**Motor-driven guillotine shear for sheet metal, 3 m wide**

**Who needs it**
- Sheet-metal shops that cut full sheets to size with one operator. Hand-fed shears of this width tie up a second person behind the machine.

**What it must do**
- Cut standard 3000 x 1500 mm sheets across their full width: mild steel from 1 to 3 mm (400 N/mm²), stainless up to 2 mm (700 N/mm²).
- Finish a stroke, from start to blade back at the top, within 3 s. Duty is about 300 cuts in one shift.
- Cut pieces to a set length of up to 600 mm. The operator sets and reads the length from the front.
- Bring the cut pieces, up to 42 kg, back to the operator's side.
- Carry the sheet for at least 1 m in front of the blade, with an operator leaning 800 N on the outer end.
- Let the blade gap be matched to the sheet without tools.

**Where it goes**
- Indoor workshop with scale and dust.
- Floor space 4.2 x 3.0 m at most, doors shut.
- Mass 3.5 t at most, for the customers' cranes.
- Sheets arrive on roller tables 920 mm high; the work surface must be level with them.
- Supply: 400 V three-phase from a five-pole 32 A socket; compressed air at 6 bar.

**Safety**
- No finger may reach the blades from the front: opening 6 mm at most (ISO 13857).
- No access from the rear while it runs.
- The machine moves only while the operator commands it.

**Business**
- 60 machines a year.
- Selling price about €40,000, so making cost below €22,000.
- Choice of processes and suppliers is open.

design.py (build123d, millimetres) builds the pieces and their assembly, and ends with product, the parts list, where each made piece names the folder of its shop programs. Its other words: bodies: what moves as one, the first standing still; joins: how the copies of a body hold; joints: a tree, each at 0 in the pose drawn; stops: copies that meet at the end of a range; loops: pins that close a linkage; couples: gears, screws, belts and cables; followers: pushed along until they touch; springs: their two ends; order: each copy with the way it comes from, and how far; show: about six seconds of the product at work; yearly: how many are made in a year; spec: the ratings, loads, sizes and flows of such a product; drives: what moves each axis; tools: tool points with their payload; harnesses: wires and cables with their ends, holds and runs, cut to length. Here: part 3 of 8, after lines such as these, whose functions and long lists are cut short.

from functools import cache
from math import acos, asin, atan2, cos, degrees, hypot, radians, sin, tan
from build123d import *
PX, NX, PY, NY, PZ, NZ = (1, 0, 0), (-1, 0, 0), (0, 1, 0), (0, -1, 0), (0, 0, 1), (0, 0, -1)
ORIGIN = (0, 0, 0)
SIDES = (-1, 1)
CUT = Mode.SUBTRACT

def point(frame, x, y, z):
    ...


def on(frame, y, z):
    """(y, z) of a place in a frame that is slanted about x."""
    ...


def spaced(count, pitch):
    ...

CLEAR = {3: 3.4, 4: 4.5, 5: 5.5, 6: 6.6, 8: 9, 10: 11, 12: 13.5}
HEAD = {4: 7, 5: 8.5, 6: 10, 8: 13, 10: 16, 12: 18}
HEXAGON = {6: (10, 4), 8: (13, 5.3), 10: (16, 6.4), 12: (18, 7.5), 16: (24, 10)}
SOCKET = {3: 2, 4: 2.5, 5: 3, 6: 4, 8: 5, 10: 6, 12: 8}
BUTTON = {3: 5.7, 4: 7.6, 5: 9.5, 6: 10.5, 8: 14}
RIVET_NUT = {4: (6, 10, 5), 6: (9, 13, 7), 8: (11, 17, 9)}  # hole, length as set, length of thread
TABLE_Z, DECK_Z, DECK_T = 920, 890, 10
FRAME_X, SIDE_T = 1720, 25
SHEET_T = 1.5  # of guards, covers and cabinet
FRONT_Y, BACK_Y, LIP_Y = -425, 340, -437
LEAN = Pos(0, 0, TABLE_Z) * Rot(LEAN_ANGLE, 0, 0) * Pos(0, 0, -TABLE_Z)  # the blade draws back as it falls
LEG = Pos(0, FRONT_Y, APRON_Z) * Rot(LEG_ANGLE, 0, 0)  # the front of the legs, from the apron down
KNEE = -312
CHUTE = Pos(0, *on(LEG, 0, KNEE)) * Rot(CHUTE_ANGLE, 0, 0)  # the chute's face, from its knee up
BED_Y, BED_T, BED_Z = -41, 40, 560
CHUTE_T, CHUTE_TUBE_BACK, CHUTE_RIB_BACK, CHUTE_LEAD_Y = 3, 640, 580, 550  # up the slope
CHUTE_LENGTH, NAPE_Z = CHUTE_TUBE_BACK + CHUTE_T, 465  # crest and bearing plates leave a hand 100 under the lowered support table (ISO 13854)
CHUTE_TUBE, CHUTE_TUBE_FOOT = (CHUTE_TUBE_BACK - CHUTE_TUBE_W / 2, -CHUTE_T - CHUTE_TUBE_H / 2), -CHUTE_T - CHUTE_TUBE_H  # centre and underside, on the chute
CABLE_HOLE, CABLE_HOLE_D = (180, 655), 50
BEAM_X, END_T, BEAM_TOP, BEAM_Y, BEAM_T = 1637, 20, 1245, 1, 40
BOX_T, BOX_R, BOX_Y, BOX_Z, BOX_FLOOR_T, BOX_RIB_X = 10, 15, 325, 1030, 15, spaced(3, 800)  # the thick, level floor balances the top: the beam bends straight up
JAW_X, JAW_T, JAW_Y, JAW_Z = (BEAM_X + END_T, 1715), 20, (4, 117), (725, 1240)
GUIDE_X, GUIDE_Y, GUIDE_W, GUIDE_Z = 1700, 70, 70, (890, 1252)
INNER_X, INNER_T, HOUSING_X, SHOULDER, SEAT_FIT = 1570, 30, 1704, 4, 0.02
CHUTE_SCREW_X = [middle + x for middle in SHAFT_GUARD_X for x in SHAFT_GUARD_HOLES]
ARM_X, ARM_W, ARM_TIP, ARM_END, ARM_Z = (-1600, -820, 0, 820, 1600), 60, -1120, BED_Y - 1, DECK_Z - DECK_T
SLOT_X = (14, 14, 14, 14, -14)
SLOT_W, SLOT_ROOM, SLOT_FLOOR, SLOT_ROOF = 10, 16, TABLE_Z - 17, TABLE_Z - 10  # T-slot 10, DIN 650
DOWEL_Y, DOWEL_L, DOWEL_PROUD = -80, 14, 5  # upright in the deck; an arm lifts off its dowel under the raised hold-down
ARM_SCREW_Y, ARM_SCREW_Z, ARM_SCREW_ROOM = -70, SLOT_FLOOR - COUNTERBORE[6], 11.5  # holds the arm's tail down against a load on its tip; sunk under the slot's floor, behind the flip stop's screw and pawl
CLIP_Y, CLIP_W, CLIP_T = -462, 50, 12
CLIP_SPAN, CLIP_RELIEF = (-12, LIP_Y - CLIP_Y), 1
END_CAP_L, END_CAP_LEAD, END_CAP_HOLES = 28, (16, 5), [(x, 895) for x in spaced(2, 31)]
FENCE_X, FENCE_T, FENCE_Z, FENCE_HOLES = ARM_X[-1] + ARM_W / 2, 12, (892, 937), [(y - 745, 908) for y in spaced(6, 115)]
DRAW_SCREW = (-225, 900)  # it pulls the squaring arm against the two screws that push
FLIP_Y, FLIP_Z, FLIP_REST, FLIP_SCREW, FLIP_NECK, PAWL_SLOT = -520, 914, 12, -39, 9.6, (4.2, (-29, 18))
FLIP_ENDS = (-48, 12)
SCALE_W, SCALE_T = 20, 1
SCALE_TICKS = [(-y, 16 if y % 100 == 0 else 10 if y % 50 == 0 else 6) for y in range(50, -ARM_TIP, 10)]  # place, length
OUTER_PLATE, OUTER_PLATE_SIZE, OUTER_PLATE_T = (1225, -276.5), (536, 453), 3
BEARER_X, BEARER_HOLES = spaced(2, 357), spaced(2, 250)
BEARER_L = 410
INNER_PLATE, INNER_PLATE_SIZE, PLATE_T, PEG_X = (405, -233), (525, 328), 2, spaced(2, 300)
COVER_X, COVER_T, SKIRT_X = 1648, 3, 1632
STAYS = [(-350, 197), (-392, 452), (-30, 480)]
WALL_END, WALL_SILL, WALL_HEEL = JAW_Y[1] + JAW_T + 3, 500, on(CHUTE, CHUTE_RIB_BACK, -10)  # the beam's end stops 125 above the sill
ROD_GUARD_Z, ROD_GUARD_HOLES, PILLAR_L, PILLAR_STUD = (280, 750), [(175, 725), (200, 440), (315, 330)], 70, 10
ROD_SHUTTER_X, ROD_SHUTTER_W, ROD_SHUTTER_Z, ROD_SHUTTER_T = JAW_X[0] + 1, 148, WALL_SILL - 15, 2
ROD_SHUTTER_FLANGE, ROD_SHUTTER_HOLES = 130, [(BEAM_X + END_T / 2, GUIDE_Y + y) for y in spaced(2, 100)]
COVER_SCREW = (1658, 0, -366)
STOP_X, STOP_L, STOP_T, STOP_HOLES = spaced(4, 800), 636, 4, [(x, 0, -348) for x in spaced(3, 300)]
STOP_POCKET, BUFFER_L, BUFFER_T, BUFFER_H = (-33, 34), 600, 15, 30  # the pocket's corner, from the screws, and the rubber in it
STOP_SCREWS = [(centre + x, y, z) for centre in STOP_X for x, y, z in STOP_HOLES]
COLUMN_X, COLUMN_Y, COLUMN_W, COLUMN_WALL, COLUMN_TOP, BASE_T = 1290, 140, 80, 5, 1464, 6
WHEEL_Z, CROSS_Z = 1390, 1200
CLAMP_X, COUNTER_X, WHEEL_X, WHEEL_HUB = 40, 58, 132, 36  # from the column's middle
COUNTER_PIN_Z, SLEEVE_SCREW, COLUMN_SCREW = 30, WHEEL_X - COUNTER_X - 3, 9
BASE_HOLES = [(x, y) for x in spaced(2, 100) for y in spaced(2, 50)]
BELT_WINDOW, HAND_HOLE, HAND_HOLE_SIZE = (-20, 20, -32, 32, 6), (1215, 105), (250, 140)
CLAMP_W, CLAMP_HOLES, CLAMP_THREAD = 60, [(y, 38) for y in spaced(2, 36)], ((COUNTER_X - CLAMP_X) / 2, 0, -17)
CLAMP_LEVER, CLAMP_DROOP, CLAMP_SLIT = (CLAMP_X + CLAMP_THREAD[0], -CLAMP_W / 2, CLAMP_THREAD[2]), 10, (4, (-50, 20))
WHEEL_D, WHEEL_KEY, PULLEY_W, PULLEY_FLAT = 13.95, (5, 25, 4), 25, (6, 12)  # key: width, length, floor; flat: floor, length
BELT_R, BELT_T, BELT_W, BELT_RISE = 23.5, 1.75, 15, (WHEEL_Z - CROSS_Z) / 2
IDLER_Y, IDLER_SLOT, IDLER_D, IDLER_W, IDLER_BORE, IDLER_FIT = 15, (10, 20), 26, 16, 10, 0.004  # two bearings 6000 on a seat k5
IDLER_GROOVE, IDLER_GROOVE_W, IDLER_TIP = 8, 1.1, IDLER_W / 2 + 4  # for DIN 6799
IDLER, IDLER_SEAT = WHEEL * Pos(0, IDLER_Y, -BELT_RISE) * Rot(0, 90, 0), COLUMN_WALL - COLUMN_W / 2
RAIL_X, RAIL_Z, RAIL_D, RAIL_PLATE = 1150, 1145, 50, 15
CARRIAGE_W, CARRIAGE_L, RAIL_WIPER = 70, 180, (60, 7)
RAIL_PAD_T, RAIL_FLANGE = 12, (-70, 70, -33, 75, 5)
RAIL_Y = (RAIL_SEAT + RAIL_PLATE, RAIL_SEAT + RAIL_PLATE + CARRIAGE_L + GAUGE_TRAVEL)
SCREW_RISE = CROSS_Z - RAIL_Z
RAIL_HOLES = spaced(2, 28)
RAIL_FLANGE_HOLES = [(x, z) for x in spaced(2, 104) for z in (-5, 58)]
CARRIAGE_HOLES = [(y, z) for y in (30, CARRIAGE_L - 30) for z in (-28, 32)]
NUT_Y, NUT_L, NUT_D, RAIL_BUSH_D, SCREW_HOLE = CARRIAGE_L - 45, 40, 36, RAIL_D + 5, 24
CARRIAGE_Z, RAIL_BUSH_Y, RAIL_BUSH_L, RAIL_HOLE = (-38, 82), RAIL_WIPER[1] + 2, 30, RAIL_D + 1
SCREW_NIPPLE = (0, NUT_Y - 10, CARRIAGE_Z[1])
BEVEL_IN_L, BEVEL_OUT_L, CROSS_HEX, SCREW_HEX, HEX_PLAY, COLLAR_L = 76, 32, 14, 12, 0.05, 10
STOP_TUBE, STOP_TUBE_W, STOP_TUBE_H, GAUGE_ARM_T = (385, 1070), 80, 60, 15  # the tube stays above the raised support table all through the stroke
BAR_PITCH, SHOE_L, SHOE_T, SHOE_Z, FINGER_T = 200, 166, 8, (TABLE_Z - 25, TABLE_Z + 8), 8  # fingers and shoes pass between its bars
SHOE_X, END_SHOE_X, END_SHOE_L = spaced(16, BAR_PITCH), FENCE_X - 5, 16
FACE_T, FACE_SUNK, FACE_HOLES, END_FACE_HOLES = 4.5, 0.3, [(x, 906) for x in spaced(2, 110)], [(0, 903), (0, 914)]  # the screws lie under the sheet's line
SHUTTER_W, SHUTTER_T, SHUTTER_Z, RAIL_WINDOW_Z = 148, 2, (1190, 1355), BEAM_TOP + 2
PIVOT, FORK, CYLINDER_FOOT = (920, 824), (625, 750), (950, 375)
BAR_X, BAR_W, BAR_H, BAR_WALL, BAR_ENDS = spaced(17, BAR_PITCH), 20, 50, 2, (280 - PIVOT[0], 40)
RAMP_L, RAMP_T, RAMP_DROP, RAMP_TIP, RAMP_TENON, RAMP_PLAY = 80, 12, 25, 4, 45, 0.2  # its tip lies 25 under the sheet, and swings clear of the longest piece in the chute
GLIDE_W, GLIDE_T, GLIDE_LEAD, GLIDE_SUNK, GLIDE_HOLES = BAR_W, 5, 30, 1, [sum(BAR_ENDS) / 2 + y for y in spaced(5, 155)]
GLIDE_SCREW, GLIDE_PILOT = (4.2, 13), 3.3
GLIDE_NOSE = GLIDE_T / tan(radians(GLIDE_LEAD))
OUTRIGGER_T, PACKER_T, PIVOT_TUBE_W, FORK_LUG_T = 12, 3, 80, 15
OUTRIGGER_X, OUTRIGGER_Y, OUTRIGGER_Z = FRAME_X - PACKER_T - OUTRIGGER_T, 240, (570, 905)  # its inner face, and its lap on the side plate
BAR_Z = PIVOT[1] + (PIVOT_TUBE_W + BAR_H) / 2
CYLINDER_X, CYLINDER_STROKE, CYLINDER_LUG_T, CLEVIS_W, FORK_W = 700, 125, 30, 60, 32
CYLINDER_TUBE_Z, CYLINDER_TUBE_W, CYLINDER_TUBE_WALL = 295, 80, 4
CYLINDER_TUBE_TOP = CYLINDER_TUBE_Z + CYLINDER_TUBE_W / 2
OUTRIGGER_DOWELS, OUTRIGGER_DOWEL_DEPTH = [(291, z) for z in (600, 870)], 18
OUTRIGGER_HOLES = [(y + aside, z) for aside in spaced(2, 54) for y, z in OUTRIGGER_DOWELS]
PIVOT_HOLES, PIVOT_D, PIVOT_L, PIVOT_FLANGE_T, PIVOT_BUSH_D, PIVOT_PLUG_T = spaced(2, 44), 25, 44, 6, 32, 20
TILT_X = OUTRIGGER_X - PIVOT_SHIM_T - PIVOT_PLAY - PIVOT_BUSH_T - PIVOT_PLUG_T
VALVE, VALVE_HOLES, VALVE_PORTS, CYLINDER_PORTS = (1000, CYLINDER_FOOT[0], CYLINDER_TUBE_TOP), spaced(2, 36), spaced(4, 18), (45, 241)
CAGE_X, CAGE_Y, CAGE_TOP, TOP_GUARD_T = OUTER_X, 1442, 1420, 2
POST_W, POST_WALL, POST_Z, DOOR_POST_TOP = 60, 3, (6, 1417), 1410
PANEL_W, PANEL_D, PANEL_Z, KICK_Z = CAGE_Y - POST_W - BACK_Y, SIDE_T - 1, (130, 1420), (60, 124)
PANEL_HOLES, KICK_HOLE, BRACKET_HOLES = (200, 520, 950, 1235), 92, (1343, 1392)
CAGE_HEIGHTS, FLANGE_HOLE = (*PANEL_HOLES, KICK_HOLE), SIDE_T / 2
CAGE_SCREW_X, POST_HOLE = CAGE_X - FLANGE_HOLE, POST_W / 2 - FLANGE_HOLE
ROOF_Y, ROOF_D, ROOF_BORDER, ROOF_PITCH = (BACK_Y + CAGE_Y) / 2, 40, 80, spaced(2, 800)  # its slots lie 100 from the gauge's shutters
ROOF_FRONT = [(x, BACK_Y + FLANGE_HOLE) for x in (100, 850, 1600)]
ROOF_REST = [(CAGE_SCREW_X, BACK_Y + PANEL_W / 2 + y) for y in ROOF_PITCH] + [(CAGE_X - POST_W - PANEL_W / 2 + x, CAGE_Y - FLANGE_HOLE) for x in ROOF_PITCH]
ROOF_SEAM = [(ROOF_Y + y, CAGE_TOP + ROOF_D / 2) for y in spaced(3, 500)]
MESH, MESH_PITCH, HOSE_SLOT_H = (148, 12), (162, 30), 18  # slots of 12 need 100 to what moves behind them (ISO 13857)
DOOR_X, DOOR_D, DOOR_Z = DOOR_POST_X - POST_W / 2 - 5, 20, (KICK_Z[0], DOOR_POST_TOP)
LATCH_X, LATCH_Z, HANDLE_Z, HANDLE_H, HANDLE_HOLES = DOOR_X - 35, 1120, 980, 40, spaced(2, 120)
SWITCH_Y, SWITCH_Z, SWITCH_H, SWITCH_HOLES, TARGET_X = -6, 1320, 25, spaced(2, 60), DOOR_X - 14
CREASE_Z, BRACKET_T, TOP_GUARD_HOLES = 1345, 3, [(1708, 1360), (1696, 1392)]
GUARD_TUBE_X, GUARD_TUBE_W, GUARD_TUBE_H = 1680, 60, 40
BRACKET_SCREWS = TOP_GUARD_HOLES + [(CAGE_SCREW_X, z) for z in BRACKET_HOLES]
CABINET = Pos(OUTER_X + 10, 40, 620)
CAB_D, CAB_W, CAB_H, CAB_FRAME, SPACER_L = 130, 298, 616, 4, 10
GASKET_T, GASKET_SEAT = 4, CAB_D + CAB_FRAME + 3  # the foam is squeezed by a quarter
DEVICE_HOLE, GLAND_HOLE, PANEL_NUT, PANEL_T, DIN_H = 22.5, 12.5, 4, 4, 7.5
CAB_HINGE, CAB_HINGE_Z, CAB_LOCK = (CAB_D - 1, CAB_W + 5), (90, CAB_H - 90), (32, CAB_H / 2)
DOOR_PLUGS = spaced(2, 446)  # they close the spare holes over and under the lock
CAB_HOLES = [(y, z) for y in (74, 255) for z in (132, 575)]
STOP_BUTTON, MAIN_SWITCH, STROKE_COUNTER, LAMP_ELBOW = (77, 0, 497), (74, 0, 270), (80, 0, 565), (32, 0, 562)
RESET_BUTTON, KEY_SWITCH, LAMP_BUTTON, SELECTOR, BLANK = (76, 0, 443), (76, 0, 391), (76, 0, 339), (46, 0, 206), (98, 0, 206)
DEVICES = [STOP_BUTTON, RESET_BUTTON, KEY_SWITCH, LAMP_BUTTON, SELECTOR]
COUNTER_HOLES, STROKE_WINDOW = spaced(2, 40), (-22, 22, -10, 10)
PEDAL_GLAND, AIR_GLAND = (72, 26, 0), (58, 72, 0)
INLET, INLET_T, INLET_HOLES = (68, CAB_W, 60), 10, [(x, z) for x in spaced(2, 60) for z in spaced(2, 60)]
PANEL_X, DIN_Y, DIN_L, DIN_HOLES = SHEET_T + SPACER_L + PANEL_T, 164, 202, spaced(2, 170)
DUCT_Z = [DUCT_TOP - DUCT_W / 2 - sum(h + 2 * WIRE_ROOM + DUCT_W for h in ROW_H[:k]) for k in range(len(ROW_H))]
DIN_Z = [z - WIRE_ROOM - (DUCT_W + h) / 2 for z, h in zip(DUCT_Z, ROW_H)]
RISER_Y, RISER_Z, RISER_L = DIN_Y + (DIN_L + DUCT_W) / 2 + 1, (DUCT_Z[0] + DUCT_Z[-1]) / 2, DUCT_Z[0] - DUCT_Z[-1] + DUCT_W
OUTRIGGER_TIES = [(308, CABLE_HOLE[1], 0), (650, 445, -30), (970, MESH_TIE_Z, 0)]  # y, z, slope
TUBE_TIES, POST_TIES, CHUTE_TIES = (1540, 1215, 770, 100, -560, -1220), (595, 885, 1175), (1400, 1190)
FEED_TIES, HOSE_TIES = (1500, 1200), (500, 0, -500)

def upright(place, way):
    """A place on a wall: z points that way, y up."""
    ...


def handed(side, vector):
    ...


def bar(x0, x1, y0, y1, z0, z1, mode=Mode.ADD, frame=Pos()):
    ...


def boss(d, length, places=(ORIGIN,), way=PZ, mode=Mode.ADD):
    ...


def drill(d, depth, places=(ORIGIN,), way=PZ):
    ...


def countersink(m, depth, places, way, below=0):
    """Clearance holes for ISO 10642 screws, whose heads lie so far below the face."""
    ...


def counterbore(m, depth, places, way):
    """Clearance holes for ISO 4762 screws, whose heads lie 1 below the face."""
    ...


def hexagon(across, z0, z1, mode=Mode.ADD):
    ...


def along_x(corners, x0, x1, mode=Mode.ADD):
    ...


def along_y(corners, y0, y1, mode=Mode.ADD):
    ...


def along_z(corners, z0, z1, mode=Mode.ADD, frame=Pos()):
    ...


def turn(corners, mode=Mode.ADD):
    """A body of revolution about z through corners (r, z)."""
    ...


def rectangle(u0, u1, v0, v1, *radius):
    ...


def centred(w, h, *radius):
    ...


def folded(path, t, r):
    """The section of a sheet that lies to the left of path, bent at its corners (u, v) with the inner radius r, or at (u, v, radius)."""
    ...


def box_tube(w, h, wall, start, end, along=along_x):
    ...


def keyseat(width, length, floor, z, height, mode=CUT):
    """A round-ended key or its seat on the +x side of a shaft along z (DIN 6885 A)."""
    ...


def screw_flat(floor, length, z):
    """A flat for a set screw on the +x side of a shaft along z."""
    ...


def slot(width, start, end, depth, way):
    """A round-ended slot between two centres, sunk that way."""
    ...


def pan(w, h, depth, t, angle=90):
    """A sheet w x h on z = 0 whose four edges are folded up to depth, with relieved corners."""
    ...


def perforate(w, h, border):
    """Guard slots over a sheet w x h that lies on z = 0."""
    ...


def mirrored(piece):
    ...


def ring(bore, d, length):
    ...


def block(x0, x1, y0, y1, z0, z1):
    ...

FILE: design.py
# ---------------------------------------------------------------- support arms and table plates

@cache
def make_support_arm():
    x = SLOT_X[0]
    with BuildPart() as p:
        along_x([(ARM_TIP, ARM_Z), (LIP_Y - 1, ARM_Z), (LIP_Y - 1, DECK_Z), (ARM_END, DECK_Z), (ARM_END, TABLE_Z), (ARM_TIP, TABLE_Z)], -ARM_W / 2, ARM_W / 2)
        bar(x - SLOT_W / 2, x + SLOT_W / 2, ARM_TIP, ARM_END, SLOT_ROOF, TABLE_Z, CUT)  # T-slot 10, DIN 650
        bar(x - SLOT_ROOM / 2, x + SLOT_ROOM / 2, ARM_TIP, ARM_END, SLOT_FLOOR, SLOT_ROOF, CUT)
        bar(-x - SCALE_W / 2, -x + SCALE_W / 2, ARM_TIP, ARM_END, TABLE_Z - SCALE_T, TABLE_Z, CUT)
        drill(8.1, DOWEL_PROUD + 2, [(0, DOWEL_Y, DECK_Z)])
        drill(CLEAR[6], ARM_SCREW_Z - DECK_Z, [(x, ARM_SCREW_Y, DECK_Z)])
        drill(ARM_SCREW_ROOM, TABLE_Z - ARM_SCREW_Z, [(x, ARM_SCREW_Y, ARM_SCREW_Z)])
        drill(8, 18, [(0, CLIP_Y, ARM_Z)])
        drill(5, 16, [(x, ARM_TIP, z) for x, z in END_CAP_HOLES], PY)
    return p.part


def make_left_squaring_arm():
    with BuildPart() as p:
        add(make_support_arm())
        drill(6, 18, [(-ARM_W / 2, *hole) for hole in FENCE_HOLES], PX)
        drill(8, 22, [(-ARM_W / 2, *DRAW_SCREW)], PX)
    return p.part


def make_right_squaring_arm():
    return mirrored(make_left_squaring_arm())


def make_right_fence():
    with BuildPart() as p:
        bar(0, FENCE_T, ARM_TIP, ARM_END, *FENCE_Z)
        countersink(6, FENCE_T, [(FENCE_T, *hole) for hole in FENCE_HOLES], NX)
        drill(CLEAR[8], FENCE_T, [(0, *DRAW_SCREW)], PX)
    return p.part


def make_left_fence():
    return mirrored(make_right_fence())


def make_scale():
    """Ticks every 10 from the cutting edge."""
    with BuildPart() as p:
        bar(0.1 - SCALE_W / 2, SCALE_W / 2 - 0.1, ARM_TIP + 1, ARM_END, -SCALE_T, 0)
        with BuildSketch():
            for y, length in SCALE_TICKS:
                with Locations((0, y)):
                    Rectangle(length, 0.4)
        extrude(amount=-0.3, mode=CUT)
    return p.part


def make_end_cap():
    (run, fall), half, top = END_CAP_LEAD, ARM_W / 2, TABLE_Z - ARM_Z
    with BuildPart() as p:
        along_z([(-half, 0), (-half, run - END_CAP_L), (fall - half, -END_CAP_L), (half - fall, -END_CAP_L), (half, run - END_CAP_L), (half, 0)], 0, top)
        along_x([(-END_CAP_L, top - fall), (run - END_CAP_L, top), (-END_CAP_L, top)], -ARM_W, ARM_W, CUT)  # leads the sheet on
        countersink(5, END_CAP_L, [(x, -END_CAP_L, z - ARM_Z) for x, z in END_CAP_HOLES], PY)
    return p.part


def make_clip():
    """A strap clamp: its heel bears on the arm, its toe under the deck's lip."""
    with BuildPart() as p:
        bar(-CLIP_W / 2, CLIP_W / 2, -20, FRONT_Y - 1 - CLIP_Y, -CLIP_T, 0)
        bar(-CLIP_W / 2, CLIP_W / 2, *CLIP_SPAN, -CLIP_RELIEF, 0, CUT)
        drill(CLEAR[8], CLIP_T, way=NZ)
    return p.part


def make_stop_block():
    floor, roof, top = (z - FLIP_Z for z in (SLOT_FLOOR, SLOT_ROOF, TABLE_Z))
    with BuildPart() as p:
        bar(-7.5, 7.5, *FLIP_ENDS, floor + 1, roof)  # runs in T-slot 10
        bar(-FLIP_NECK / 2, FLIP_NECK / 2, *FLIP_ENDS, roof, top - 0.5)
        slot(PAWL_SLOT[0], *[(0, y, top) for y in PAWL_SLOT[1]], top - floor, NZ)
        drill(3, 10, [(-5, 0, 0)], PX)
        drill(5, top - floor, [(0, FLIP_SCREW, floor)])
    return p.part


def make_stop_pawl():
    """Its heavy tail rests on the slot's floor and keeps the nose up; a sheet that is pushed over presses it flat."""
    tail = 28
    under = (FLIP_Z - SLOT_FLOOR - tail * sin(radians(FLIP_REST))) / cos(radians(FLIP_REST))
    with BuildPart() as p:
        along_x([(-tail, -under), (8, -under), (14, SLOT_FLOOR - FLIP_Z), (18, SLOT_FLOOR - FLIP_Z), (19, 5.5), (-tail, 5.5)], -2, 2)
        drill(3.2, 4, [(-2, 0, 0)], PX)
    return p.part


def make_outer_table_plate():
    with BuildPart() as p:
        pan(*OUTER_PLATE_SIZE, TABLE_Z - DECK_Z - 1, OUTER_PLATE_T)
        countersink(4, OUTER_PLATE_T, [(x, y, 0) for x in BEARER_X for y in BEARER_HOLES], PZ)
    return p.part


def make_inner_table_plate():
    with BuildPart() as p:
        pan(*INNER_PLATE_SIZE, TABLE_Z - DECK_Z, PLATE_T, 50)
    return p.part


def make_plate_bearer():
    """Lies on the deck under an outer table plate, and is clipped to its lip like an arm"""
    (front, back), lip = spaced(2, BEARER_L), LIP_Y - OUTER_PLATE[1] - 5
    top = TABLE_Z - OUTER_PLATE_T - ARM_Z
    with BuildPart() as p:
        along_x([(front, 0), (lip - DECK_T, 0), (lip, DECK_T, 12), (back, DECK_T), (back, top), (front, top)], -CLIP_W / 2, CLIP_W / 2)
        drill(8, 18, [(0, CLIP_Y - OUTER_PLATE[1], 0)])
        drill(4, 14, [(0, y, top) for y in BEARER_HOLES], NZ)
    return p.part


def make_plate_peg():
    top = TABLE_Z - PLATE_T - DECK_Z
    with BuildPart() as p:
        turn([(0, -10), (3.5, -10), (4.8, -8), (4.8, 0), (8, 0), (8, top), (0, top)])
    return p.part


# ---------------------------------------------------------------- chute and leg covers

@cache
def make_right_chute():
    with BuildPart() as p:
        along_x(folded([on(CHUTE, CHUTE_LENGTH, -40), on(CHUTE, CHUTE_LENGTH, 0), on(LEG, 0, KNEE), on(LEG, 0, -448)], CHUTE_T, CHUTE_T), 0.25, COVER_X - 4)
        bar(SKIRT_X, COVER_X, -5, 10, -460, KNEE - 3, CUT, LEG)
        bar(SKIRT_X, COVER_X, -5, 6, -10, 1, CUT, CHUTE)
        bar(INNER_X - 5, COVER_X, CHUTE_LENGTH - 9, CHUTE_LENGTH + 1, -45, 1, CUT, CHUTE)
        drill(CLEAR[8], CHUTE_T, [point(LEG, *hole) for hole in STOP_SCREWS if hole[0] > 0], Plane(LEG).y_dir)
        drill(CLEAR[6], CHUTE_T, [point(CHUTE, x, CHUTE_LENGTH - CHUTE_T, CHUTE_TUBE[1]) for x in CHUTE_SCREW_X if x > 0], Plane(CHUTE).y_dir)
    return p.part


def make_left_chute():
    return mirrored(make_right_chute())


def make_stop_plate():
    front, floor = STOP_POCKET
    with BuildPart() as p:
        along_x(folded([(0, -32), (0, floor), STOP_POCKET, (front, 103), (front - 8, 122)], STOP_T, STOP_T), -STOP_L / 2, STOP_L / 2)
        drill(CLEAR[8], STOP_T, [(x, 0, 0) for x, _, _ in STOP_HOLES], NY)
    return p.part


@cache
def make_right_leg_cover():
    width = FRAME_X - COVER_X
    with BuildPart() as p:
        along_z(folded([(-COVER_T, 52), (-COVER_T, 0), (width, 0)], COVER_T, COVER_T), KNEE, -1.5, frame=LEG)
        bar(-COVER_T, width, 0, COVER_T, -453, KNEE, frame=LEG)
        bar(-COVER_T, COVER_T + 2, 0, COVER_T, KNEE - 3, KNEE, CUT, LEG)  # bend relief
        drill(CLEAR[6], COVER_T, [point(LEG, COVER_SCREW[0] - COVER_X, *COVER_SCREW[1:])], Plane(LEG).y_dir)
        drill(CLEAR[6], COVER_T, [(0, *stay) for stay in STAYS[:2]], NX)
    return p.part


def make_left_leg_cover():
    return mirrored(make_right_leg_cover())


def make_chute_wall():
    brow, top = on(LEG, 8, -5), BED_Z - 10
    jamb, tail = (on(LEAN, y, WALL_SILL)[0] for y in (BEAM_Y - 3, WALL_END))
    with BuildPart() as p:
        along_x([on(LEG, 8, KNEE), on(CHUTE, 40, -10), WALL_HEEL, (tail, WALL_HEEL[1]), (tail, WALL_SILL), (jamb, WALL_SILL), (jamb, top), (brow[0] + 170, top), brow], -COVER_T / 2, COVER_T / 2)
        drill(CLEAR[6], COVER_T, [(-COVER_T / 2, *stay) for stay in STAYS], PX)
    return p.part


def make_rod_guard():
    """Carries the chute wall on to the rear, and keeps a hand in the chute from the pull rod and its eccentric"""
    (foot, top), (heel, seam), (toe, instep) = ROD_GUARD_Z, WALL_HEEL, on(CHUTE, CHUTE_RIB_BACK - 140, -10)
    with BuildPart() as p:
        along_x([(toe, foot, 5), (BACK_Y, foot, 5), (BACK_Y, top, 5), *[(on(LEAN, WALL_END + 1, z)[0], z) for z in (top, seam - 1)], (heel, seam - 1), (toe, instep - 1)], -COVER_T / 2, COVER_T / 2)
        drill(CLEAR[6], COVER_T, [(-COVER_T / 2, *hole) for hole in ROD_GUARD_HOLES], PX)
    return p.part


def make_rod_shutter():
    """Hangs under the beam's end, dips behind the chute wall, and hides the pull rod all through the stroke"""
    with BuildPart() as p:
        along_y(folded([(0, ROD_SHUTTER_Z - JAW_Z[0]), (0, 0), (BEAM_X - ROD_SHUTTER_X, 0)], ROD_SHUTTER_T, ROD_SHUTTER_T), *spaced(2, ROD_SHUTTER_W))
        for s in SIDES:  # its flange passes between the wall and the guard
            bar(BEAM_X - ROD_SHUTTER_X, ROD_SHUTTER_T, s * ROD_SHUTTER_FLANGE / 2, s * ROD_SHUTTER_W / 2, -3 * ROD_SHUTTER_T, 0, CUT)
        drill(CLEAR[5], ROD_SHUTTER_T, [(x - ROD_SHUTTER_X, y - GUIDE_Y, 0) for x, y in ROD_SHUTTER_HOLES], NZ)
    return p.part


# ---------------------------------------------------------------- back gauge

def make_column():
    top = COLUMN_TOP - WHEEL_Z
    with BuildPart() as p:
        box_tube(COLUMN_W, COLUMN_W, COLUMN_WALL, BEAM_TOP + BASE_T - WHEEL_Z, top, along_z)
        drill(20, COLUMN_W, [(-COLUMN_W / 2, 0, 0)], PX)
        drill(5, COLUMN_WALL, [(COLUMN_W / 2, *hole) for hole in CLAMP_HOLES], NX)
        drill(5, COLUMN_WALL, [(0, -COLUMN_W / 2, top - COLUMN_SCREW)], PY)
        slot(CLEAR[6], *[(IDLER_SEAT, y, -BELT_RISE) for y in IDLER_SLOT], COLUMN_WALL, NX)  # the belt's take-up
    return p.part


def make_column_base():
    with BuildPart() as p:
        along_z(rectangle(-60, 60, -46, 46, 5), 0, BASE_T)
        along_z(rectangle(*BELT_WINDOW), 0, BASE_T, CUT)
        drill(CLEAR[6], BASE_T, [(*hole, 0) for hole in BASE_HOLES])
    return p.part


def make_column_cover():
    half = COLUMN_W / 2
    with BuildPart() as p:
        along_x(folded([(half, 3.5), (-half - SHEET_T, 3.5), (-half - SHEET_T, -60)], SHEET_T, SHEET_T), 2 - half, half - 2)
        drill(CLEAR[5], SHEET_T, [(0, -half, -COLUMN_SCREW)], NY)
    return p.part


def make_wheel_shaft():
    with BuildPart() as p:
        boss(WHEEL_D, WHEEL_X + WHEEL_HUB + COLUMN_W / 2, [(0, 0, -COLUMN_W / 2)])
        chamfer(p.edges().filter_by(GeomType.CIRCLE), 0.5)
        screw_flat(*PULLEY_FLAT, 0)
        keyseat(*WHEEL_KEY, WHEEL_X + WHEEL_HUB / 2, 5)
        drill(5, 14, [(0, 0, WHEEL_X + WHEEL_HUB)], NZ)
    return p.part


def make_pulley_spacer():
    return ring(14.2, 20, 20.3)


def make_idler_pin():
    r, half = (IDLER_BORE + IDLER_FIT) / 2, IDLER_W / 2
    with BuildPart() as p:
        turn([(0, IDLER_SEAT), (10, IDLER_SEAT), (10, -half - 2), (7, -half - 2), (7, -half), (r, -half), (r, IDLER_TIP - 1), (r - 1, IDLER_TIP), (0, IDLER_TIP)])
        turn(rectangle(IDLER_GROOVE / 2, IDLER_BORE, half, half + IDLER_GROOVE_W), CUT)
        drill(6, 16, [(0, 0, IDLER_SEAT)])
    return p.part


def shaft_clamp_blank():
    with BuildPart() as p:
        along_x(rectangle(-CLAMP_W / 2, CLAMP_W / 2, -44, 55, 3), 0, COUNTER_X - CLAMP_X)
    return p.part

def make_shaft_clamp():
    with BuildPart() as p:
        add(shaft_clamp_blank())
        drill(14, COUNTER_X - CLAMP_X, way=PX)
        slot(CLAMP_SLIT[0], *[(0, 0, z) for z in CLAMP_SLIT[1]], COUNTER_X - CLAMP_X, PX)
        drill(6, CLAMP_W / 2, [CLAMP_THREAD], PY)
        drill(CLEAR[6], CLAMP_W / 2, [CLAMP_THREAD], NY)
        counterbore(5, COUNTER_X - CLAMP_X, [(COUNTER_X - CLAMP_X, *hole) for hole in CLAMP_HOLES], NX)
        drill(6, 8, [(COUNTER_X - CLAMP_X, 0, COUNTER_PIN_Z)], NX)  # for the counter's torque pin
    return p.part


def make_cross_shaft():
    with BuildPart() as p:
        hexagon(CROSS_HEX, -RAIL_X - 50, COLUMN_X - PULLEY_W / 2)
        boss(WHEEL_D, PULLEY_W + 2, [(0, 0, COLUMN_X - PULLEY_W / 2)])
        chamfer(p.edges().sort_by(Axis.Z).last, 1)
        screw_flat(*PULLEY_FLAT, COLUMN_X)
    return p.part


def make_gauge_rail():
    length = RAIL_Y[1] - RAIL_Y[0]
    with BuildPart() as p:
        boss(RAIL_D - 0.05, length)
        chamfer(p.edges().filter_by(GeomType.CIRCLE), 1)
        drill(12, 26, [(x, 0, 0) for x in RAIL_HOLES])
        drill(12, 26, [(x, 0, length) for x in RAIL_HOLES], NZ)
    return p.part


def make_rail_flange():
    with BuildPart() as p:
        along_y(rectangle(*RAIL_FLANGE), -RAIL_PLATE, 0)
        countersink(12, RAIL_PLATE, [(0, -RAIL_PLATE, z) for z in RAIL_HOLES], PY)
        drill(CLEAR[10], RAIL_PLATE, [(x, 0, z) for x, z in RAIL_FLANGE_HOLES], NY)
        drill(SCREW_HOLE, RAIL_PLATE, [(0, 0, SCREW_RISE)], NY)
    return p.part


def make_rail_end():
    with BuildPart() as p:
        along_y(rectangle(-30, 30, -33, 80, 5), 0, RAIL_PLATE)
        countersink(12, RAIL_PLATE, [(0, RAIL_PLATE, z) for z in RAIL_HOLES], NY)
        drill(20, RAIL_PLATE, [(0, 0, SCREW_RISE)], PY)
    return p.part


def make_carriage():
    with BuildPart() as p:
        bar(-CARRIAGE_W / 2, CARRIAGE_W / 2, 0, CARRIAGE_L, *CARRIAGE_Z)
        drill(RAIL_HOLE, CARRIAGE_L, way=PY)
        for d, depth in ((RAIL_BUSH_D, RAIL_BUSH_Y + RAIL_BUSH_L), RAIL_WIPER):
            drill(d, depth, [ORIGIN, (0, CARRIAGE_L - depth, 0)], PY)
        drill(SCREW_HOLE, CARRIAGE_L, [(0, 0, SCREW_RISE)], PY)
        drill(NUT_D, CARRIAGE_L - NUT_Y, [(0, NUT_Y, SCREW_RISE)], PY)
        drill(6, CARRIAGE_Z[1] - SCREW_RISE, [(0, NUT_Y + NUT_L / 2, CARRIAGE_Z[1]), SCREW_NIPPLE], NZ)  # the nut's set screw, and the screw's grease nipple
        for s in SIDES:
            drill(8, 14, [(s * CARRIAGE_W / 2, *hole) for hole in CARRIAGE_HOLES], handed(s, NX))
    return p.part


def make_gauge_arm():
    back, top, tail = STOP_TUBE[0] + STOP_TUBE_W / 2 - RAIL_Y[0], STOP_TUBE[1] + STOP_TUBE_H / 2 - RAIL_Z, CARRIAGE_L - 15
    foot = top - STOP_TUBE_H + 6
    with BuildPart() as p:
        along_x([(15, top), (back, top), (back, foot), (back + 20, foot, 10), (tail, top, 20), (tail, 47, 5), (15, 47, 5)], -GAUGE_ARM_T / 2, GAUGE_ARM_T / 2)
        drill(CLEAR[8], GAUGE_ARM_T, [(-GAUGE_ARM_T / 2, *hole) for hole in CARRIAGE_HOLES], PX)
    return p.part


def make_stop_tube():
    with BuildPart() as p:
        box_tube(STOP_TUBE_W, STOP_TUBE_H, 3, *spaced(2, 2 * END_SHOE_X + END_SHOE_L))
    return p.part


def make_stop_finger():
    """Reaches under the beam and its blade at the least setting, and over the support table's pivot tube at the greatest"""
    (front, back), seat = (STOP_TUBE[0] + y for y in spaced(2, STOP_TUBE_W)), STOP_TUBE[1] - STOP_TUBE_H / 2
    sole, neck = SHOE_Z[0] + 2, BOX_Z - 8
    with BuildPart() as p:
        along_x([(FACE_T + SHOE_T, sole), (85, sole, 15), (105, neck - 40, 25), (back, neck - 32, 20), (back, seat), (front, seat), (front - 10, neck, 10),
                 (56, neck, 15), (50, SHOE_Z[1], 5), (FACE_T + SHOE_T, SHOE_Z[1])], -FINGER_T / 2, FINGER_T / 2)
    return p.part


def shoe(length, holes):
    """All shoes are milled in one pass on the welded stop bar"""
    with BuildPart() as p:
        bar(-length / 2, length / 2, 0, SHOE_T, *SHOE_Z)
        drill(4, SHOE_T, [(x, 0, z) for x, z in holes], PY)
    return p.part


def shoe_face(length, holes):
    """Takes the sheet's edge, and is renewed when worn; all are ground to one thickness"""
    with BuildPart() as p:
        bar(-length / 2, length / 2, 0, FACE_T, *SHOE_Z)
        countersink(4, FACE_T, [(x, 0, z) for x, z in holes], PY, FACE_SUNK)
    return p.part


def make_stop_shoe():
    return shoe(SHOE_L, FACE_HOLES)


def make_end_shoe():
    """Stops a narrow strip that is fed along a fence"""
    return shoe(END_SHOE_L, END_FACE_HOLES)  # drill and tap run out in the finger behind it


def make_stop_face():
    return shoe_face(SHOE_L, FACE_HOLES)


def make_end_face():
    return shoe_face(END_SHOE_L, END_FACE_HOLES)


def make_shutter():
    """Rides on a rail's flange, and shuts the rail's window in the top guard"""
    (foot, top), half, leg, arch = (z - RAIL_Z for z in SHUTTER_Z), SHUTTER_W / 2, CARRIAGE_W / 2 + 3, CARRIAGE_Z[1] + 3
    with BuildPart() as p:
        along_y([(-half, foot, 3), (-leg, foot, 3), (-leg, arch, 3), (leg, arch, 3), (leg, foot, 3), (half, foot, 3), (half, top, 6), (-half, top, 6)], 0, SHUTTER_T)
        drill(CLEAR[10], SHUTTER_T, [(x, 0, z) for x, z in RAIL_FLANGE_HOLES if z > foot], PY)
    return p.part


# ---------------------------------------------------------------- tilting support table

def make_outrigger():
    low, top = OUTRIGGER_Z
    with BuildPart() as p:
        along_x([(OUTRIGGER_Y, low, 10), (360, low, 40), (880, 235, 30), (1010, 235, 20), (1010, top, 20), (OUTRIGGER_Y, top, 10)], -OUTRIGGER_T / 2, OUTRIGGER_T / 2)
        along_x([(430, 630, 30), (900, 370, 30), (900, 750, 30), (840, 810, 30), (430, 810, 30)], -OUTRIGGER_T / 2, OUTRIGGER_T / 2, CUT)
        drill(CLEAR[12], OUTRIGGER_T, [(-OUTRIGGER_T / 2, *hole) for hole in OUTRIGGER_HOLES], PX)
        drill(8, OUTRIGGER_T, [(-OUTRIGGER_T / 2, *hole) for hole in OUTRIGGER_DOWELS], PX)
        drill(PIVOT_D, OUTRIGGER_T, [(-OUTRIGGER_T / 2, *PIVOT)], PX)
        drill(6, OUTRIGGER_T, [(-OUTRIGGER_T / 2, PIVOT[0] + y, PIVOT[1]) for y in PIVOT_HOLES], PX)
        drill(4, OUTRIGGER_T, [(-OUTRIGGER_T / 2, y, z) for y, z, _ in OUTRIGGER_TIES], PX)
    return p.part


def make_outrigger_packer():
    """The support goes in between the side plates with room to spare; this plate's thickness is then chosen to fill it."""
    with BuildPart() as p:
        along_x(rectangle(OUTRIGGER_Y, BACK_Y, *OUTRIGGER_Z, 10), -PACKER_T / 2, PACKER_T / 2)
        drill(CLEAR[12], PACKER_T, [(-PACKER_T / 2, *hole) for hole in OUTRIGGER_HOLES + OUTRIGGER_DOWELS], PX)
    return p.part


def make_cylinder_tube():
    half, wall = CYLINDER_TUBE_W / 2, CYLINDER_TUBE_WALL
    with BuildPart() as p:
        box_tube(CYLINDER_TUBE_W, CYLINDER_TUBE_W, wall, -OUTRIGGER_X, OUTRIGGER_X)
        drill(4, wall, [(VALVE[0] + x, 0, half) for x in VALVE_HOLES] + [(x, 0, half) for x in FEED_TIES], NZ)
        drill(4, wall, [(x, -half, 0) for x in TUBE_TIES], PY)
        drill(4, wall, [(x, half, 0) for x in HOSE_TIES], NY)
    return p.part


def make_cylinder_lug():
    foot = CYLINDER_TUBE_TOP - CYLINDER_FOOT[1]
    with BuildPart() as p:
        along_x([(-25, foot), (25, foot), (12, 14, 10), (-12, 14, 10)], -CYLINDER_LUG_T / 2, CYLINDER_LUG_T / 2)
        drill(12.1, CYLINDER_LUG_T, [(-CYLINDER_LUG_T / 2, 0, 0)], PX)
    return p.part


def make_fork_lug():
    """A lever under the pivot tube, below the reach of the gauge's shoes; its eye hangs clear for the cylinder's fork."""
    (front, back), top = (PIVOT[0] + y - FORK[0] for y in spaced(2, PIVOT_TUBE_W)), PIVOT[1] - PIVOT_TUBE_W / 2 - FORK[1]
    horn = top + PIVOT_TUBE_W - 14
    with BuildPart() as p:
        along_x([(-16, top, 20), (-16, -16, 14), (16, -16, 10), (30, -5, 20), (front, -36, 60), (back + 25, -20, 20), (back + 25, horn, 5), (back, horn), (back, top)], -FORK_LUG_T / 2, FORK_LUG_T / 2)
        drill(16.1, FORK_LUG_T, [(-FORK_LUG_T / 2, 0, 0)], PX)
    return p.part


def make_pivot_tube():
    with BuildPart() as p:
        box_tube(PIVOT_TUBE_W, PIVOT_TUBE_W, 4, -TILT_X, TILT_X)
    return p.part


def make_pivot_plug():
    half = PIVOT_TUBE_W / 2
    with BuildPart() as p:
        along_x(rectangle(-half, half, -half, half, 8), -PIVOT_PLUG_T / 2, PIVOT_PLUG_T / 2)
        drill(PIVOT_BUSH_D, PIVOT_PLUG_T, [(-PIVOT_PLUG_T / 2, 0, 0)], PX)
    return p.part


def make_support_bar():
    with BuildPart() as p:
        box_tube(BAR_W, BAR_H, BAR_WALL, *BAR_ENDS, along_y)
        drill(GLIDE_PILOT, BAR_WALL, [(0, y, BAR_H / 2) for y in GLIDE_HOLES], NZ)
    return p.part


def make_bar_ramp():
    """Picks up the drooping edge of thin sheet, and lifts it onto the glide strip's bevel. The strip's first screw holds its tenon in the bar."""
    half, tenon = BAR_H / 2, (BAR_H - RAMP_PLAY) / 2 - BAR_WALL
    tip = TABLE_Z - RAMP_DROP - BAR_Z
    with BuildPart() as p:
        along_x([(-RAMP_L, tip - RAMP_TIP), (0, -half), (0, -tenon), (RAMP_TENON, -tenon, 3), (RAMP_TENON, tenon, 3), (0, tenon), (0, half + 1), (-RAMP_L, tip, 3)], -RAMP_T / 2, RAMP_T / 2)
        drill(GLIDE_PILOT, GLIDE_SCREW[1], [(0, GLIDE_HOLES[0] - BAR_ENDS[0], tenon)], NZ)
    return p.part


def make_glide_strip():
    """Leads the sheet on without scratching it, and lets the cut piece slide off the tilted table."""
    nose, tail = BAR_ENDS
    with BuildPart() as p:
        along_x([(nose, 0), (tail, 0), (tail, GLIDE_T), (nose + GLIDE_NOSE, GLIDE_T)], -GLIDE_W / 2, GLIDE_W / 2)
        countersink(4, GLIDE_T, [(0, y, GLIDE_T) for y in GLIDE_HOLES], NZ, GLIDE_SUNK)
    return p.part


def make_pivot_pin():
    r = PIVOT_D / 2 - 0.03
    with BuildPart() as p:
        turn([(0, PIVOT_FLANGE_T), (30, PIVOT_FLANGE_T), (30, 0), (r, 0), (r, 2 - PIVOT_L), (11, -PIVOT_L), (0, -PIVOT_L)])
        drill(CLEAR[6], PIVOT_FLANGE_T, [(x, 0, 0) for x in PIVOT_HOLES])
    return p.part


# ---------------------------------------------------------------- cage

def make_top_guard():
    skirt = 215
    with BuildPart() as p:
        along_x(folded([(25, CAGE_TOP - CREASE_Z), (0, CAGE_TOP - CREASE_Z), (0, 0, 60), (skirt * tan(radians(3)), -skirt)], TOP_GUARD_T, TOP_GUARD_T), 1 - FRAME_X, FRAME_X - 1)
        for s in SIDES:  # the gauge's rails pass here, and their shutters
            bar(*[s * RAIL_X + x for x in spaced(2, SHUTTER_W + 8)], 0, 25, -skirt - 5, RAIL_WINDOW_Z - CREASE_Z, CUT)
        drill(CLEAR[6], TOP_GUARD_T, [(s * x, 0, z - CREASE_Z) for s in SIDES for x, z in TOP_GUARD_HOLES], PY)
        drill(RIVET_NUT[6][0], TOP_GUARD_T, [(s * x, y - BACK_Y, CAGE_TOP - CREASE_Z) for s in SIDES for x, y in ROOF_FRONT], NZ)
    return p.part


def make_guard_tube():
    """Keeps the top guard from being pushed away from the beam"""
    with BuildPart() as p:
        box_tube(GUARD_TUBE_W, GUARD_TUBE_H, 2, -GUARD_TUBE_X, GUARD_TUBE_X)
        drill(RIVET_NUT[6][0], 2, [(s * x, y - BACK_Y - TOP_GUARD_T - GUARD_TUBE_W / 2, GUARD_TUBE_H / 2) for s in SIDES for x, y in ROOF_FRONT], NZ)
    return p.part


def make_guard_bracket():
    with BuildPart() as p:
        along_y(rectangle(-48, FLANGE_HOLE, -20, 62, 4), -BRACKET_T / 2, BRACKET_T / 2)
        drill(CLEAR[6], BRACKET_T, [(x - CAGE_SCREW_X, -BRACKET_T / 2, z - CREASE_Z) for x, z in BRACKET_SCREWS], PY)
    return p.part


def framed(heights, holes):
    """A folded cage sheet between two heights, with screw holes in its upright flanges."""
    pan(PANEL_W, heights[1] - heights[0], PANEL_D, SHEET_T)
    drill(CLEAR[6], PANEL_W, [(-PANEL_W / 2, z - sum(heights) / 2, FLANGE_HOLE) for z in holes], PX)


def make_cage_panel():
    with BuildPart() as p:
        framed(PANEL_Z, PANEL_HOLES + BRACKET_HOLES)
        perforate(PANEL_W, PANEL_Z[1] - PANEL_Z[0], 30)
        bar(*spaced(2, MESH[0]), *spaced(2, HOSE_SLOT_H), 0, SHEET_T, CUT, Pos(2.5 * MESH_PITCH[0], -13 * MESH_PITCH[1], 0))  # the air hose's slot is higher
        drill(CLEAR[6], SHEET_T, [(x, (PANEL_Z[1] - PANEL_Z[0]) / 2, FLANGE_HOLE) for x in ROOF_PITCH], NY)
    return p.part


def make_kick_rail():
    with BuildPart() as p:
        framed(KICK_Z, [KICK_HOLE])
    return p.part


def make_corner_post():
    with BuildPart() as p:
        box_tube(POST_W, POST_W, POST_WALL, *POST_Z, along_z)
        drill(RIVET_NUT[6][0], POST_WALL, [(-POST_W / 2, POST_HOLE, z) for z in CAGE_HEIGHTS], PX)
        drill(RIVET_NUT[6][0], POST_WALL, [(POST_HOLE, -POST_W / 2, z) for z in CAGE_HEIGHTS], PY)
    return p.part


def make_hinge_post():
    with BuildPart() as p:
        box_tube(POST_W, POST_W, POST_WALL, POST_Z[0], DOOR_POST_TOP, along_z)
        drill(RIVET_NUT[6][0], POST_WALL, [(-POST_W / 2, POST_HOLE, z) for z in CAGE_HEIGHTS], PX)
    return p.part


def make_latch_post():
    with BuildPart() as p:
        box_tube(POST_W, POST_W, POST_WALL, POST_Z[0], DOOR_POST_TOP, along_z)
        drill(RIVET_NUT[6][0], POST_WALL, [(POST_W / 2, POST_HOLE, z) for z in CAGE_HEIGHTS], NX)
        drill(RIVET_NUT[4][0], POST_WALL, [(-POST_W / 2, SWITCH_Y, SWITCH_Z + z) for z in SWITCH_HOLES], PX)
        drill(RIVET_NUT[4][0], POST_WALL, [(0, -POST_W / 2, z) for z in POST_TIES], PY)
    return p.part


def make_post_foot():
    with BuildPart() as p:
        along_z(rectangle(-POST_W / 2, POST_W / 2, -110, POST_W / 2, 6), 0, POST_Z[0])
        drill(12, POST_Z[0], [(0, -85, 0), ORIGIN])  # floor anchor and drain
    return p.part


def make_cage_door():
    middle = sum(DOOR_Z) / 2
    with BuildPart() as p:
        pan(2 * DOOR_X, DOOR_Z[1] - DOOR_Z[0], DOOR_D, SHEET_T)
        drill(DEVICE_HOLE, SHEET_T, [(LATCH_X, LATCH_Z - middle, 0)])
        drill(CLEAR[6], SHEET_T, [(LATCH_X, HANDLE_Z + z - middle, 0) for z in HANDLE_HOLES])
        drill(CLEAR[4], SHEET_T, [(TARGET_X, SWITCH_Z + z - middle, 0) for z in SWITCH_HOLES])
        perforate(2 * DOOR_X, DOOR_Z[1] - DOOR_Z[0], 65)
    return p.part


def make_keeper():
    return block(-25, 0, -5, 0, -20, 20)


@cache
def make_right_roof():
    """Lies on the cage; its upturned edges carry it over the door"""
    size = (CAGE_X, CAGE_Y - BACK_Y)
    with BuildPart() as p:
        pan(*size, ROOF_D, SHEET_T)
        perforate(*size, ROOF_BORDER)
        drill(CLEAR[6], SHEET_T, [(x - CAGE_X / 2, y - ROOF_Y, 0) for x, y in ROOF_FRONT + ROOF_REST])
        drill(CLEAR[6], SHEET_T, [(-CAGE_X / 2, y - ROOF_Y, z - CAGE_TOP) for y, z in ROOF_SEAM], PX)
    return p.part


def make_left_roof():
    return mirrored(make_right_roof())


# ---------------------------------------------------------------- cabinet

def make_cabinet():
    """Its corner seams and the door's are drawn as folded; they are welded shut before coating"""
    with BuildPart() as shell:
        pan(CAB_W, CAB_H, CAB_D, SHEET_T)
    x, _, z = STROKE_COUNTER
    with BuildPart() as p:
        with Locations(upright((0, CAB_W / 2, CAB_H / 2), PX)):
            add(shell.part)
        drill(DEVICE_HOLE, SHEET_T, [*DEVICES, MAIN_SWITCH, BLANK], PY)  # for 22 mm devices
        bar(x - 23, x + 23, 0, SHEET_T, z - 12, z + 12, CUT)
        drill(CLEAR[3], SHEET_T, [(x, 0, z + up) for up in COUNTER_HOLES], PY)
        drill(GLAND_HOLE, SHEET_T, [LAMP_ELBOW], PY)
        drill(25.5, SHEET_T, [PEDAL_GLAND])
        drill(GLAND_HOLE, SHEET_T, [AIR_GLAND])
        drill(CLEAR[8], SHEET_T, [(0, *hole) for hole in CAB_HOLES], PX)
        drill(CABLE_HOLE_D, SHEET_T, [(0, *on(CABINET.inverse(), *CABLE_HOLE))], PX)
        drill(50, SHEET_T, [INLET], NY)
        drill(CLEAR[5], SHEET_T, [(INLET[0] + a, CAB_W, INLET[2] + b) for a, b in INLET_HOLES], NY)
    return p.part


def make_cabinet_frame():
    with BuildPart() as p:
        along_x(rectangle(0, CAB_W, 0, CAB_H, 2), 0, CAB_FRAME)
        along_x(rectangle(18, CAB_W - 12, 12, CAB_H - 12, 3), 0, CAB_FRAME, CUT)
    return p.part


def make_cabinet_door():
    with BuildPart() as p:
        pan(CAB_W, CAB_H, DOOR_D, SHEET_T)
        drill(DEVICE_HOLE, SHEET_T, [(CAB_W / 2 - CAB_LOCK[0], z, 0) for z in (0, *DOOR_PLUGS)])
    return p.part


def border(outer, inner, x0, x1):
    """A flat ring that lies so far inside the cabinet's outline."""
    for inset, mode in ((outer, Mode.ADD), (inner, CUT)):
        along_x(rectangle(inset, CAB_W - inset, inset, CAB_H - inset, 3), x0, x1, mode)


def make_door_frame():
    """Stiffens the door and carries its gasket"""
    with BuildPart() as p:
        border(SHEET_T, 15, 0, SHEET_T)
    return p.part


def make_door_gasket():
    with BuildPart() as p:
        border(5, 10, -GASKET_T, 0)
    return p.part


def make_cabinet_spacer():
    return ring(CLEAR[8], 20, SPACER_L)


def make_mounting_plate():
    with BuildPart() as p:
        along_x(rectangle(62, 285, 79, 605, 3), -PANEL_T, 0)
        drill(CLEAR[8], PANEL_T, [(0, *hole) for hole in CAB_HOLES], NX)
        drill(4, PANEL_T, [(0, DIN_Y + y, z) for z in (*DIN_Z, *DUCT_Z) for y in DIN_HOLES], NX)
        drill(4, PANEL_T, [(0, RISER_Y, RISER_Z + z) for z in DIN_HOLES], NX)
    return p.part


# ---------------------------------------------------------------- standard parts

@cache
def cap_screw(m, length):
    with BuildPart() as p:
        turn([(0, -length), (m / 2, -length), (m / 2, 0), (HEAD[m] / 2, 0), (HEAD[m] / 2, m), (0, m)])
        hexagon(0.8 * m, m / 2, m, CUT)
    return p.part


def low_screw(m, length, head):
    """DIN 7984."""
    with BuildPart() as p:
        turn([(0, -length), (m / 2, -length), (m / 2, 0), (HEAD[m] / 2, 0), (HEAD[m] / 2, head), (0, head)])
        hexagon(SOCKET[m], head - 5, head, CUT)
    return p.part


@cache
def sunk_screw(m, length):
    with BuildPart() as p:
        turn([(0, -length), (m / 2, -length), (m / 2, -0.62 * m), (1.12 * m, 0), (0, 0)])
        hexagon(SOCKET[m], -0.4 * m, 0, CUT)
    return p.part


@cache
def button_screw(m, length):
    with BuildPart() as p:
        turn([(0, -length), (m / 2, -length), (m / 2, 0), (BUTTON[m] / 2, 0), (BUTTON[m] / 2, 0.55 * m, 0.45 * m), (0, 0.55 * m)])
        hexagon(SOCKET[m], 0.2 * m, m, CUT)
    return p.part


@cache
def hex_screw(m, length):
    with BuildPart() as p:
        hexagon(HEXAGON[m][0], 0, HEXAGON[m][1])
        boss(m, length, way=NZ)
    return p.part


@cache
def set_screw(m, length):
    with BuildPart() as p:
        boss(m, length, way=NZ)
        hexagon(m / 2, -m / 2, 0, CUT)
    return p.part


def by_tip(m, length):
    """A set screw that is placed by its tip."""
    return Pos(0, 0, length) * set_screw(m, length)


@cache
def nut(m, across, height):
    with BuildPart() as p:
        hexagon(across, 0, height)
        drill(m, height)
    return p.part


def lock_nut(m, across, height):
    with BuildPart() as p:
        hexagon(across, 0, 0.75 * height)
        boss(0.94 * across, height)
        drill(m, height)
    return p.part


@cache
def rivet_nut(m):
    """Flush with the wall at z = 0. Its small head, its knurl and the bulge that it is set with aren't drawn"""
    d, length, threaded = RIVET_NUT[m]
    with BuildPart() as p:
        turn([(d / 2, 0), (d / 2, -length), (m / 2, -length), (m / 2, threaded - length), (m / 2 + 0.3, threaded - length), (m / 2 + 0.3, 0)])
    return p.part


def pillar():
    """A hexagon spacer with a stud M6 at one end and a tapped hole at the other"""
    with BuildPart() as p:
        hexagon(13, 0, PILLAR_L)
        boss(6, PILLAR_STUD, way=NZ)
        drill(6, PILLAR_STUD + 2, [(0, 0, PILLAR_L)], NZ)
    return p.part


def tapping_screw(d, length):
    """Countersunk, ISO 7050."""
    with BuildPart() as p:
        turn([(0, -length), (d / 2, 0.8 * d - length), (d / 2, -0.28 - d / 2), (d, -0.28), (d, 0), (0, 0)])
        for w, h in ((d, 1), (1, d)):
            along_z(centred(w, h), -1.6, 0, CUT)
    return p.part


def pin(d, length):
    with BuildPart() as p:
        boss(d, length)
        chamfer(p.edges().filter_by(GeomType.CIRCLE), d / 10)
    return p.part


def pull_dowel(d, length):
    """Ground to m6, with a thread for the puller."""
    with BuildPart() as p:
        add(pin(d + 0.01, length))
        drill(5, 12)
    return p.part


def spring_pin(d, length):
    with BuildPart() as p:
        add(pin(d, length))
        drill(0.6 * d, length)
        bar(0, d, -0.25, 0.25, 0, length, CUT)
    return p.part


def key(width, height, length, floor):
    with BuildPart() as p:
        keyseat(width, length, floor, 0, height, Mode.ADD)
    return p.part


def flanged_bush(bore, d, length, flange, t):
    with BuildPart() as p:
        turn([(bore / 2, -t), (flange / 2, -t), (flange / 2, 0), (d / 2, 0), (d / 2, length), (bore / 2, length)])
    return p.part


def clevis_pin(d, grip, groove, clip):
    with BuildPart() as p:
        turn([(0, -3), (d / 2 + 3, -3), (d / 2 + 3, 0), (d / 2, 0), (d / 2, grip), (groove / 2, grip), (groove / 2, grip + clip + 0.05),
              (d / 2, grip + clip + 0.05), (d / 2, grip + 4), (0, grip + 4)])
    return p.part


def e_clip(groove, d, t):
    with BuildPart() as p:
        add(ring(groove, d, t))
        bar(0, d, -0.42 * groove, 0.42 * groove, 0, t, CUT)
    return p.part


def grease_nipple():
    with BuildPart() as p:
        turn([(0, -5), (3, -5), (3, 3), (2, 5), (3.2, 8), (2, 10), (0, 10)])
        hexagon(7, 0, 3)
    return p.part


def gland(m, across, height, bore):
    with BuildPart() as p:
        turn([(0, -8), (m / 2, -8), (m / 2, 0), (0.48 * across, 0), (0.48 * across, height, 0.2 * across), (0, height)])
        hexagon(across, 0, 3.5)
        hexagon(across, 5.5, 0.7 * height)
        drill(bore, height + 8, [(0, 0, -8)])
    return p.part
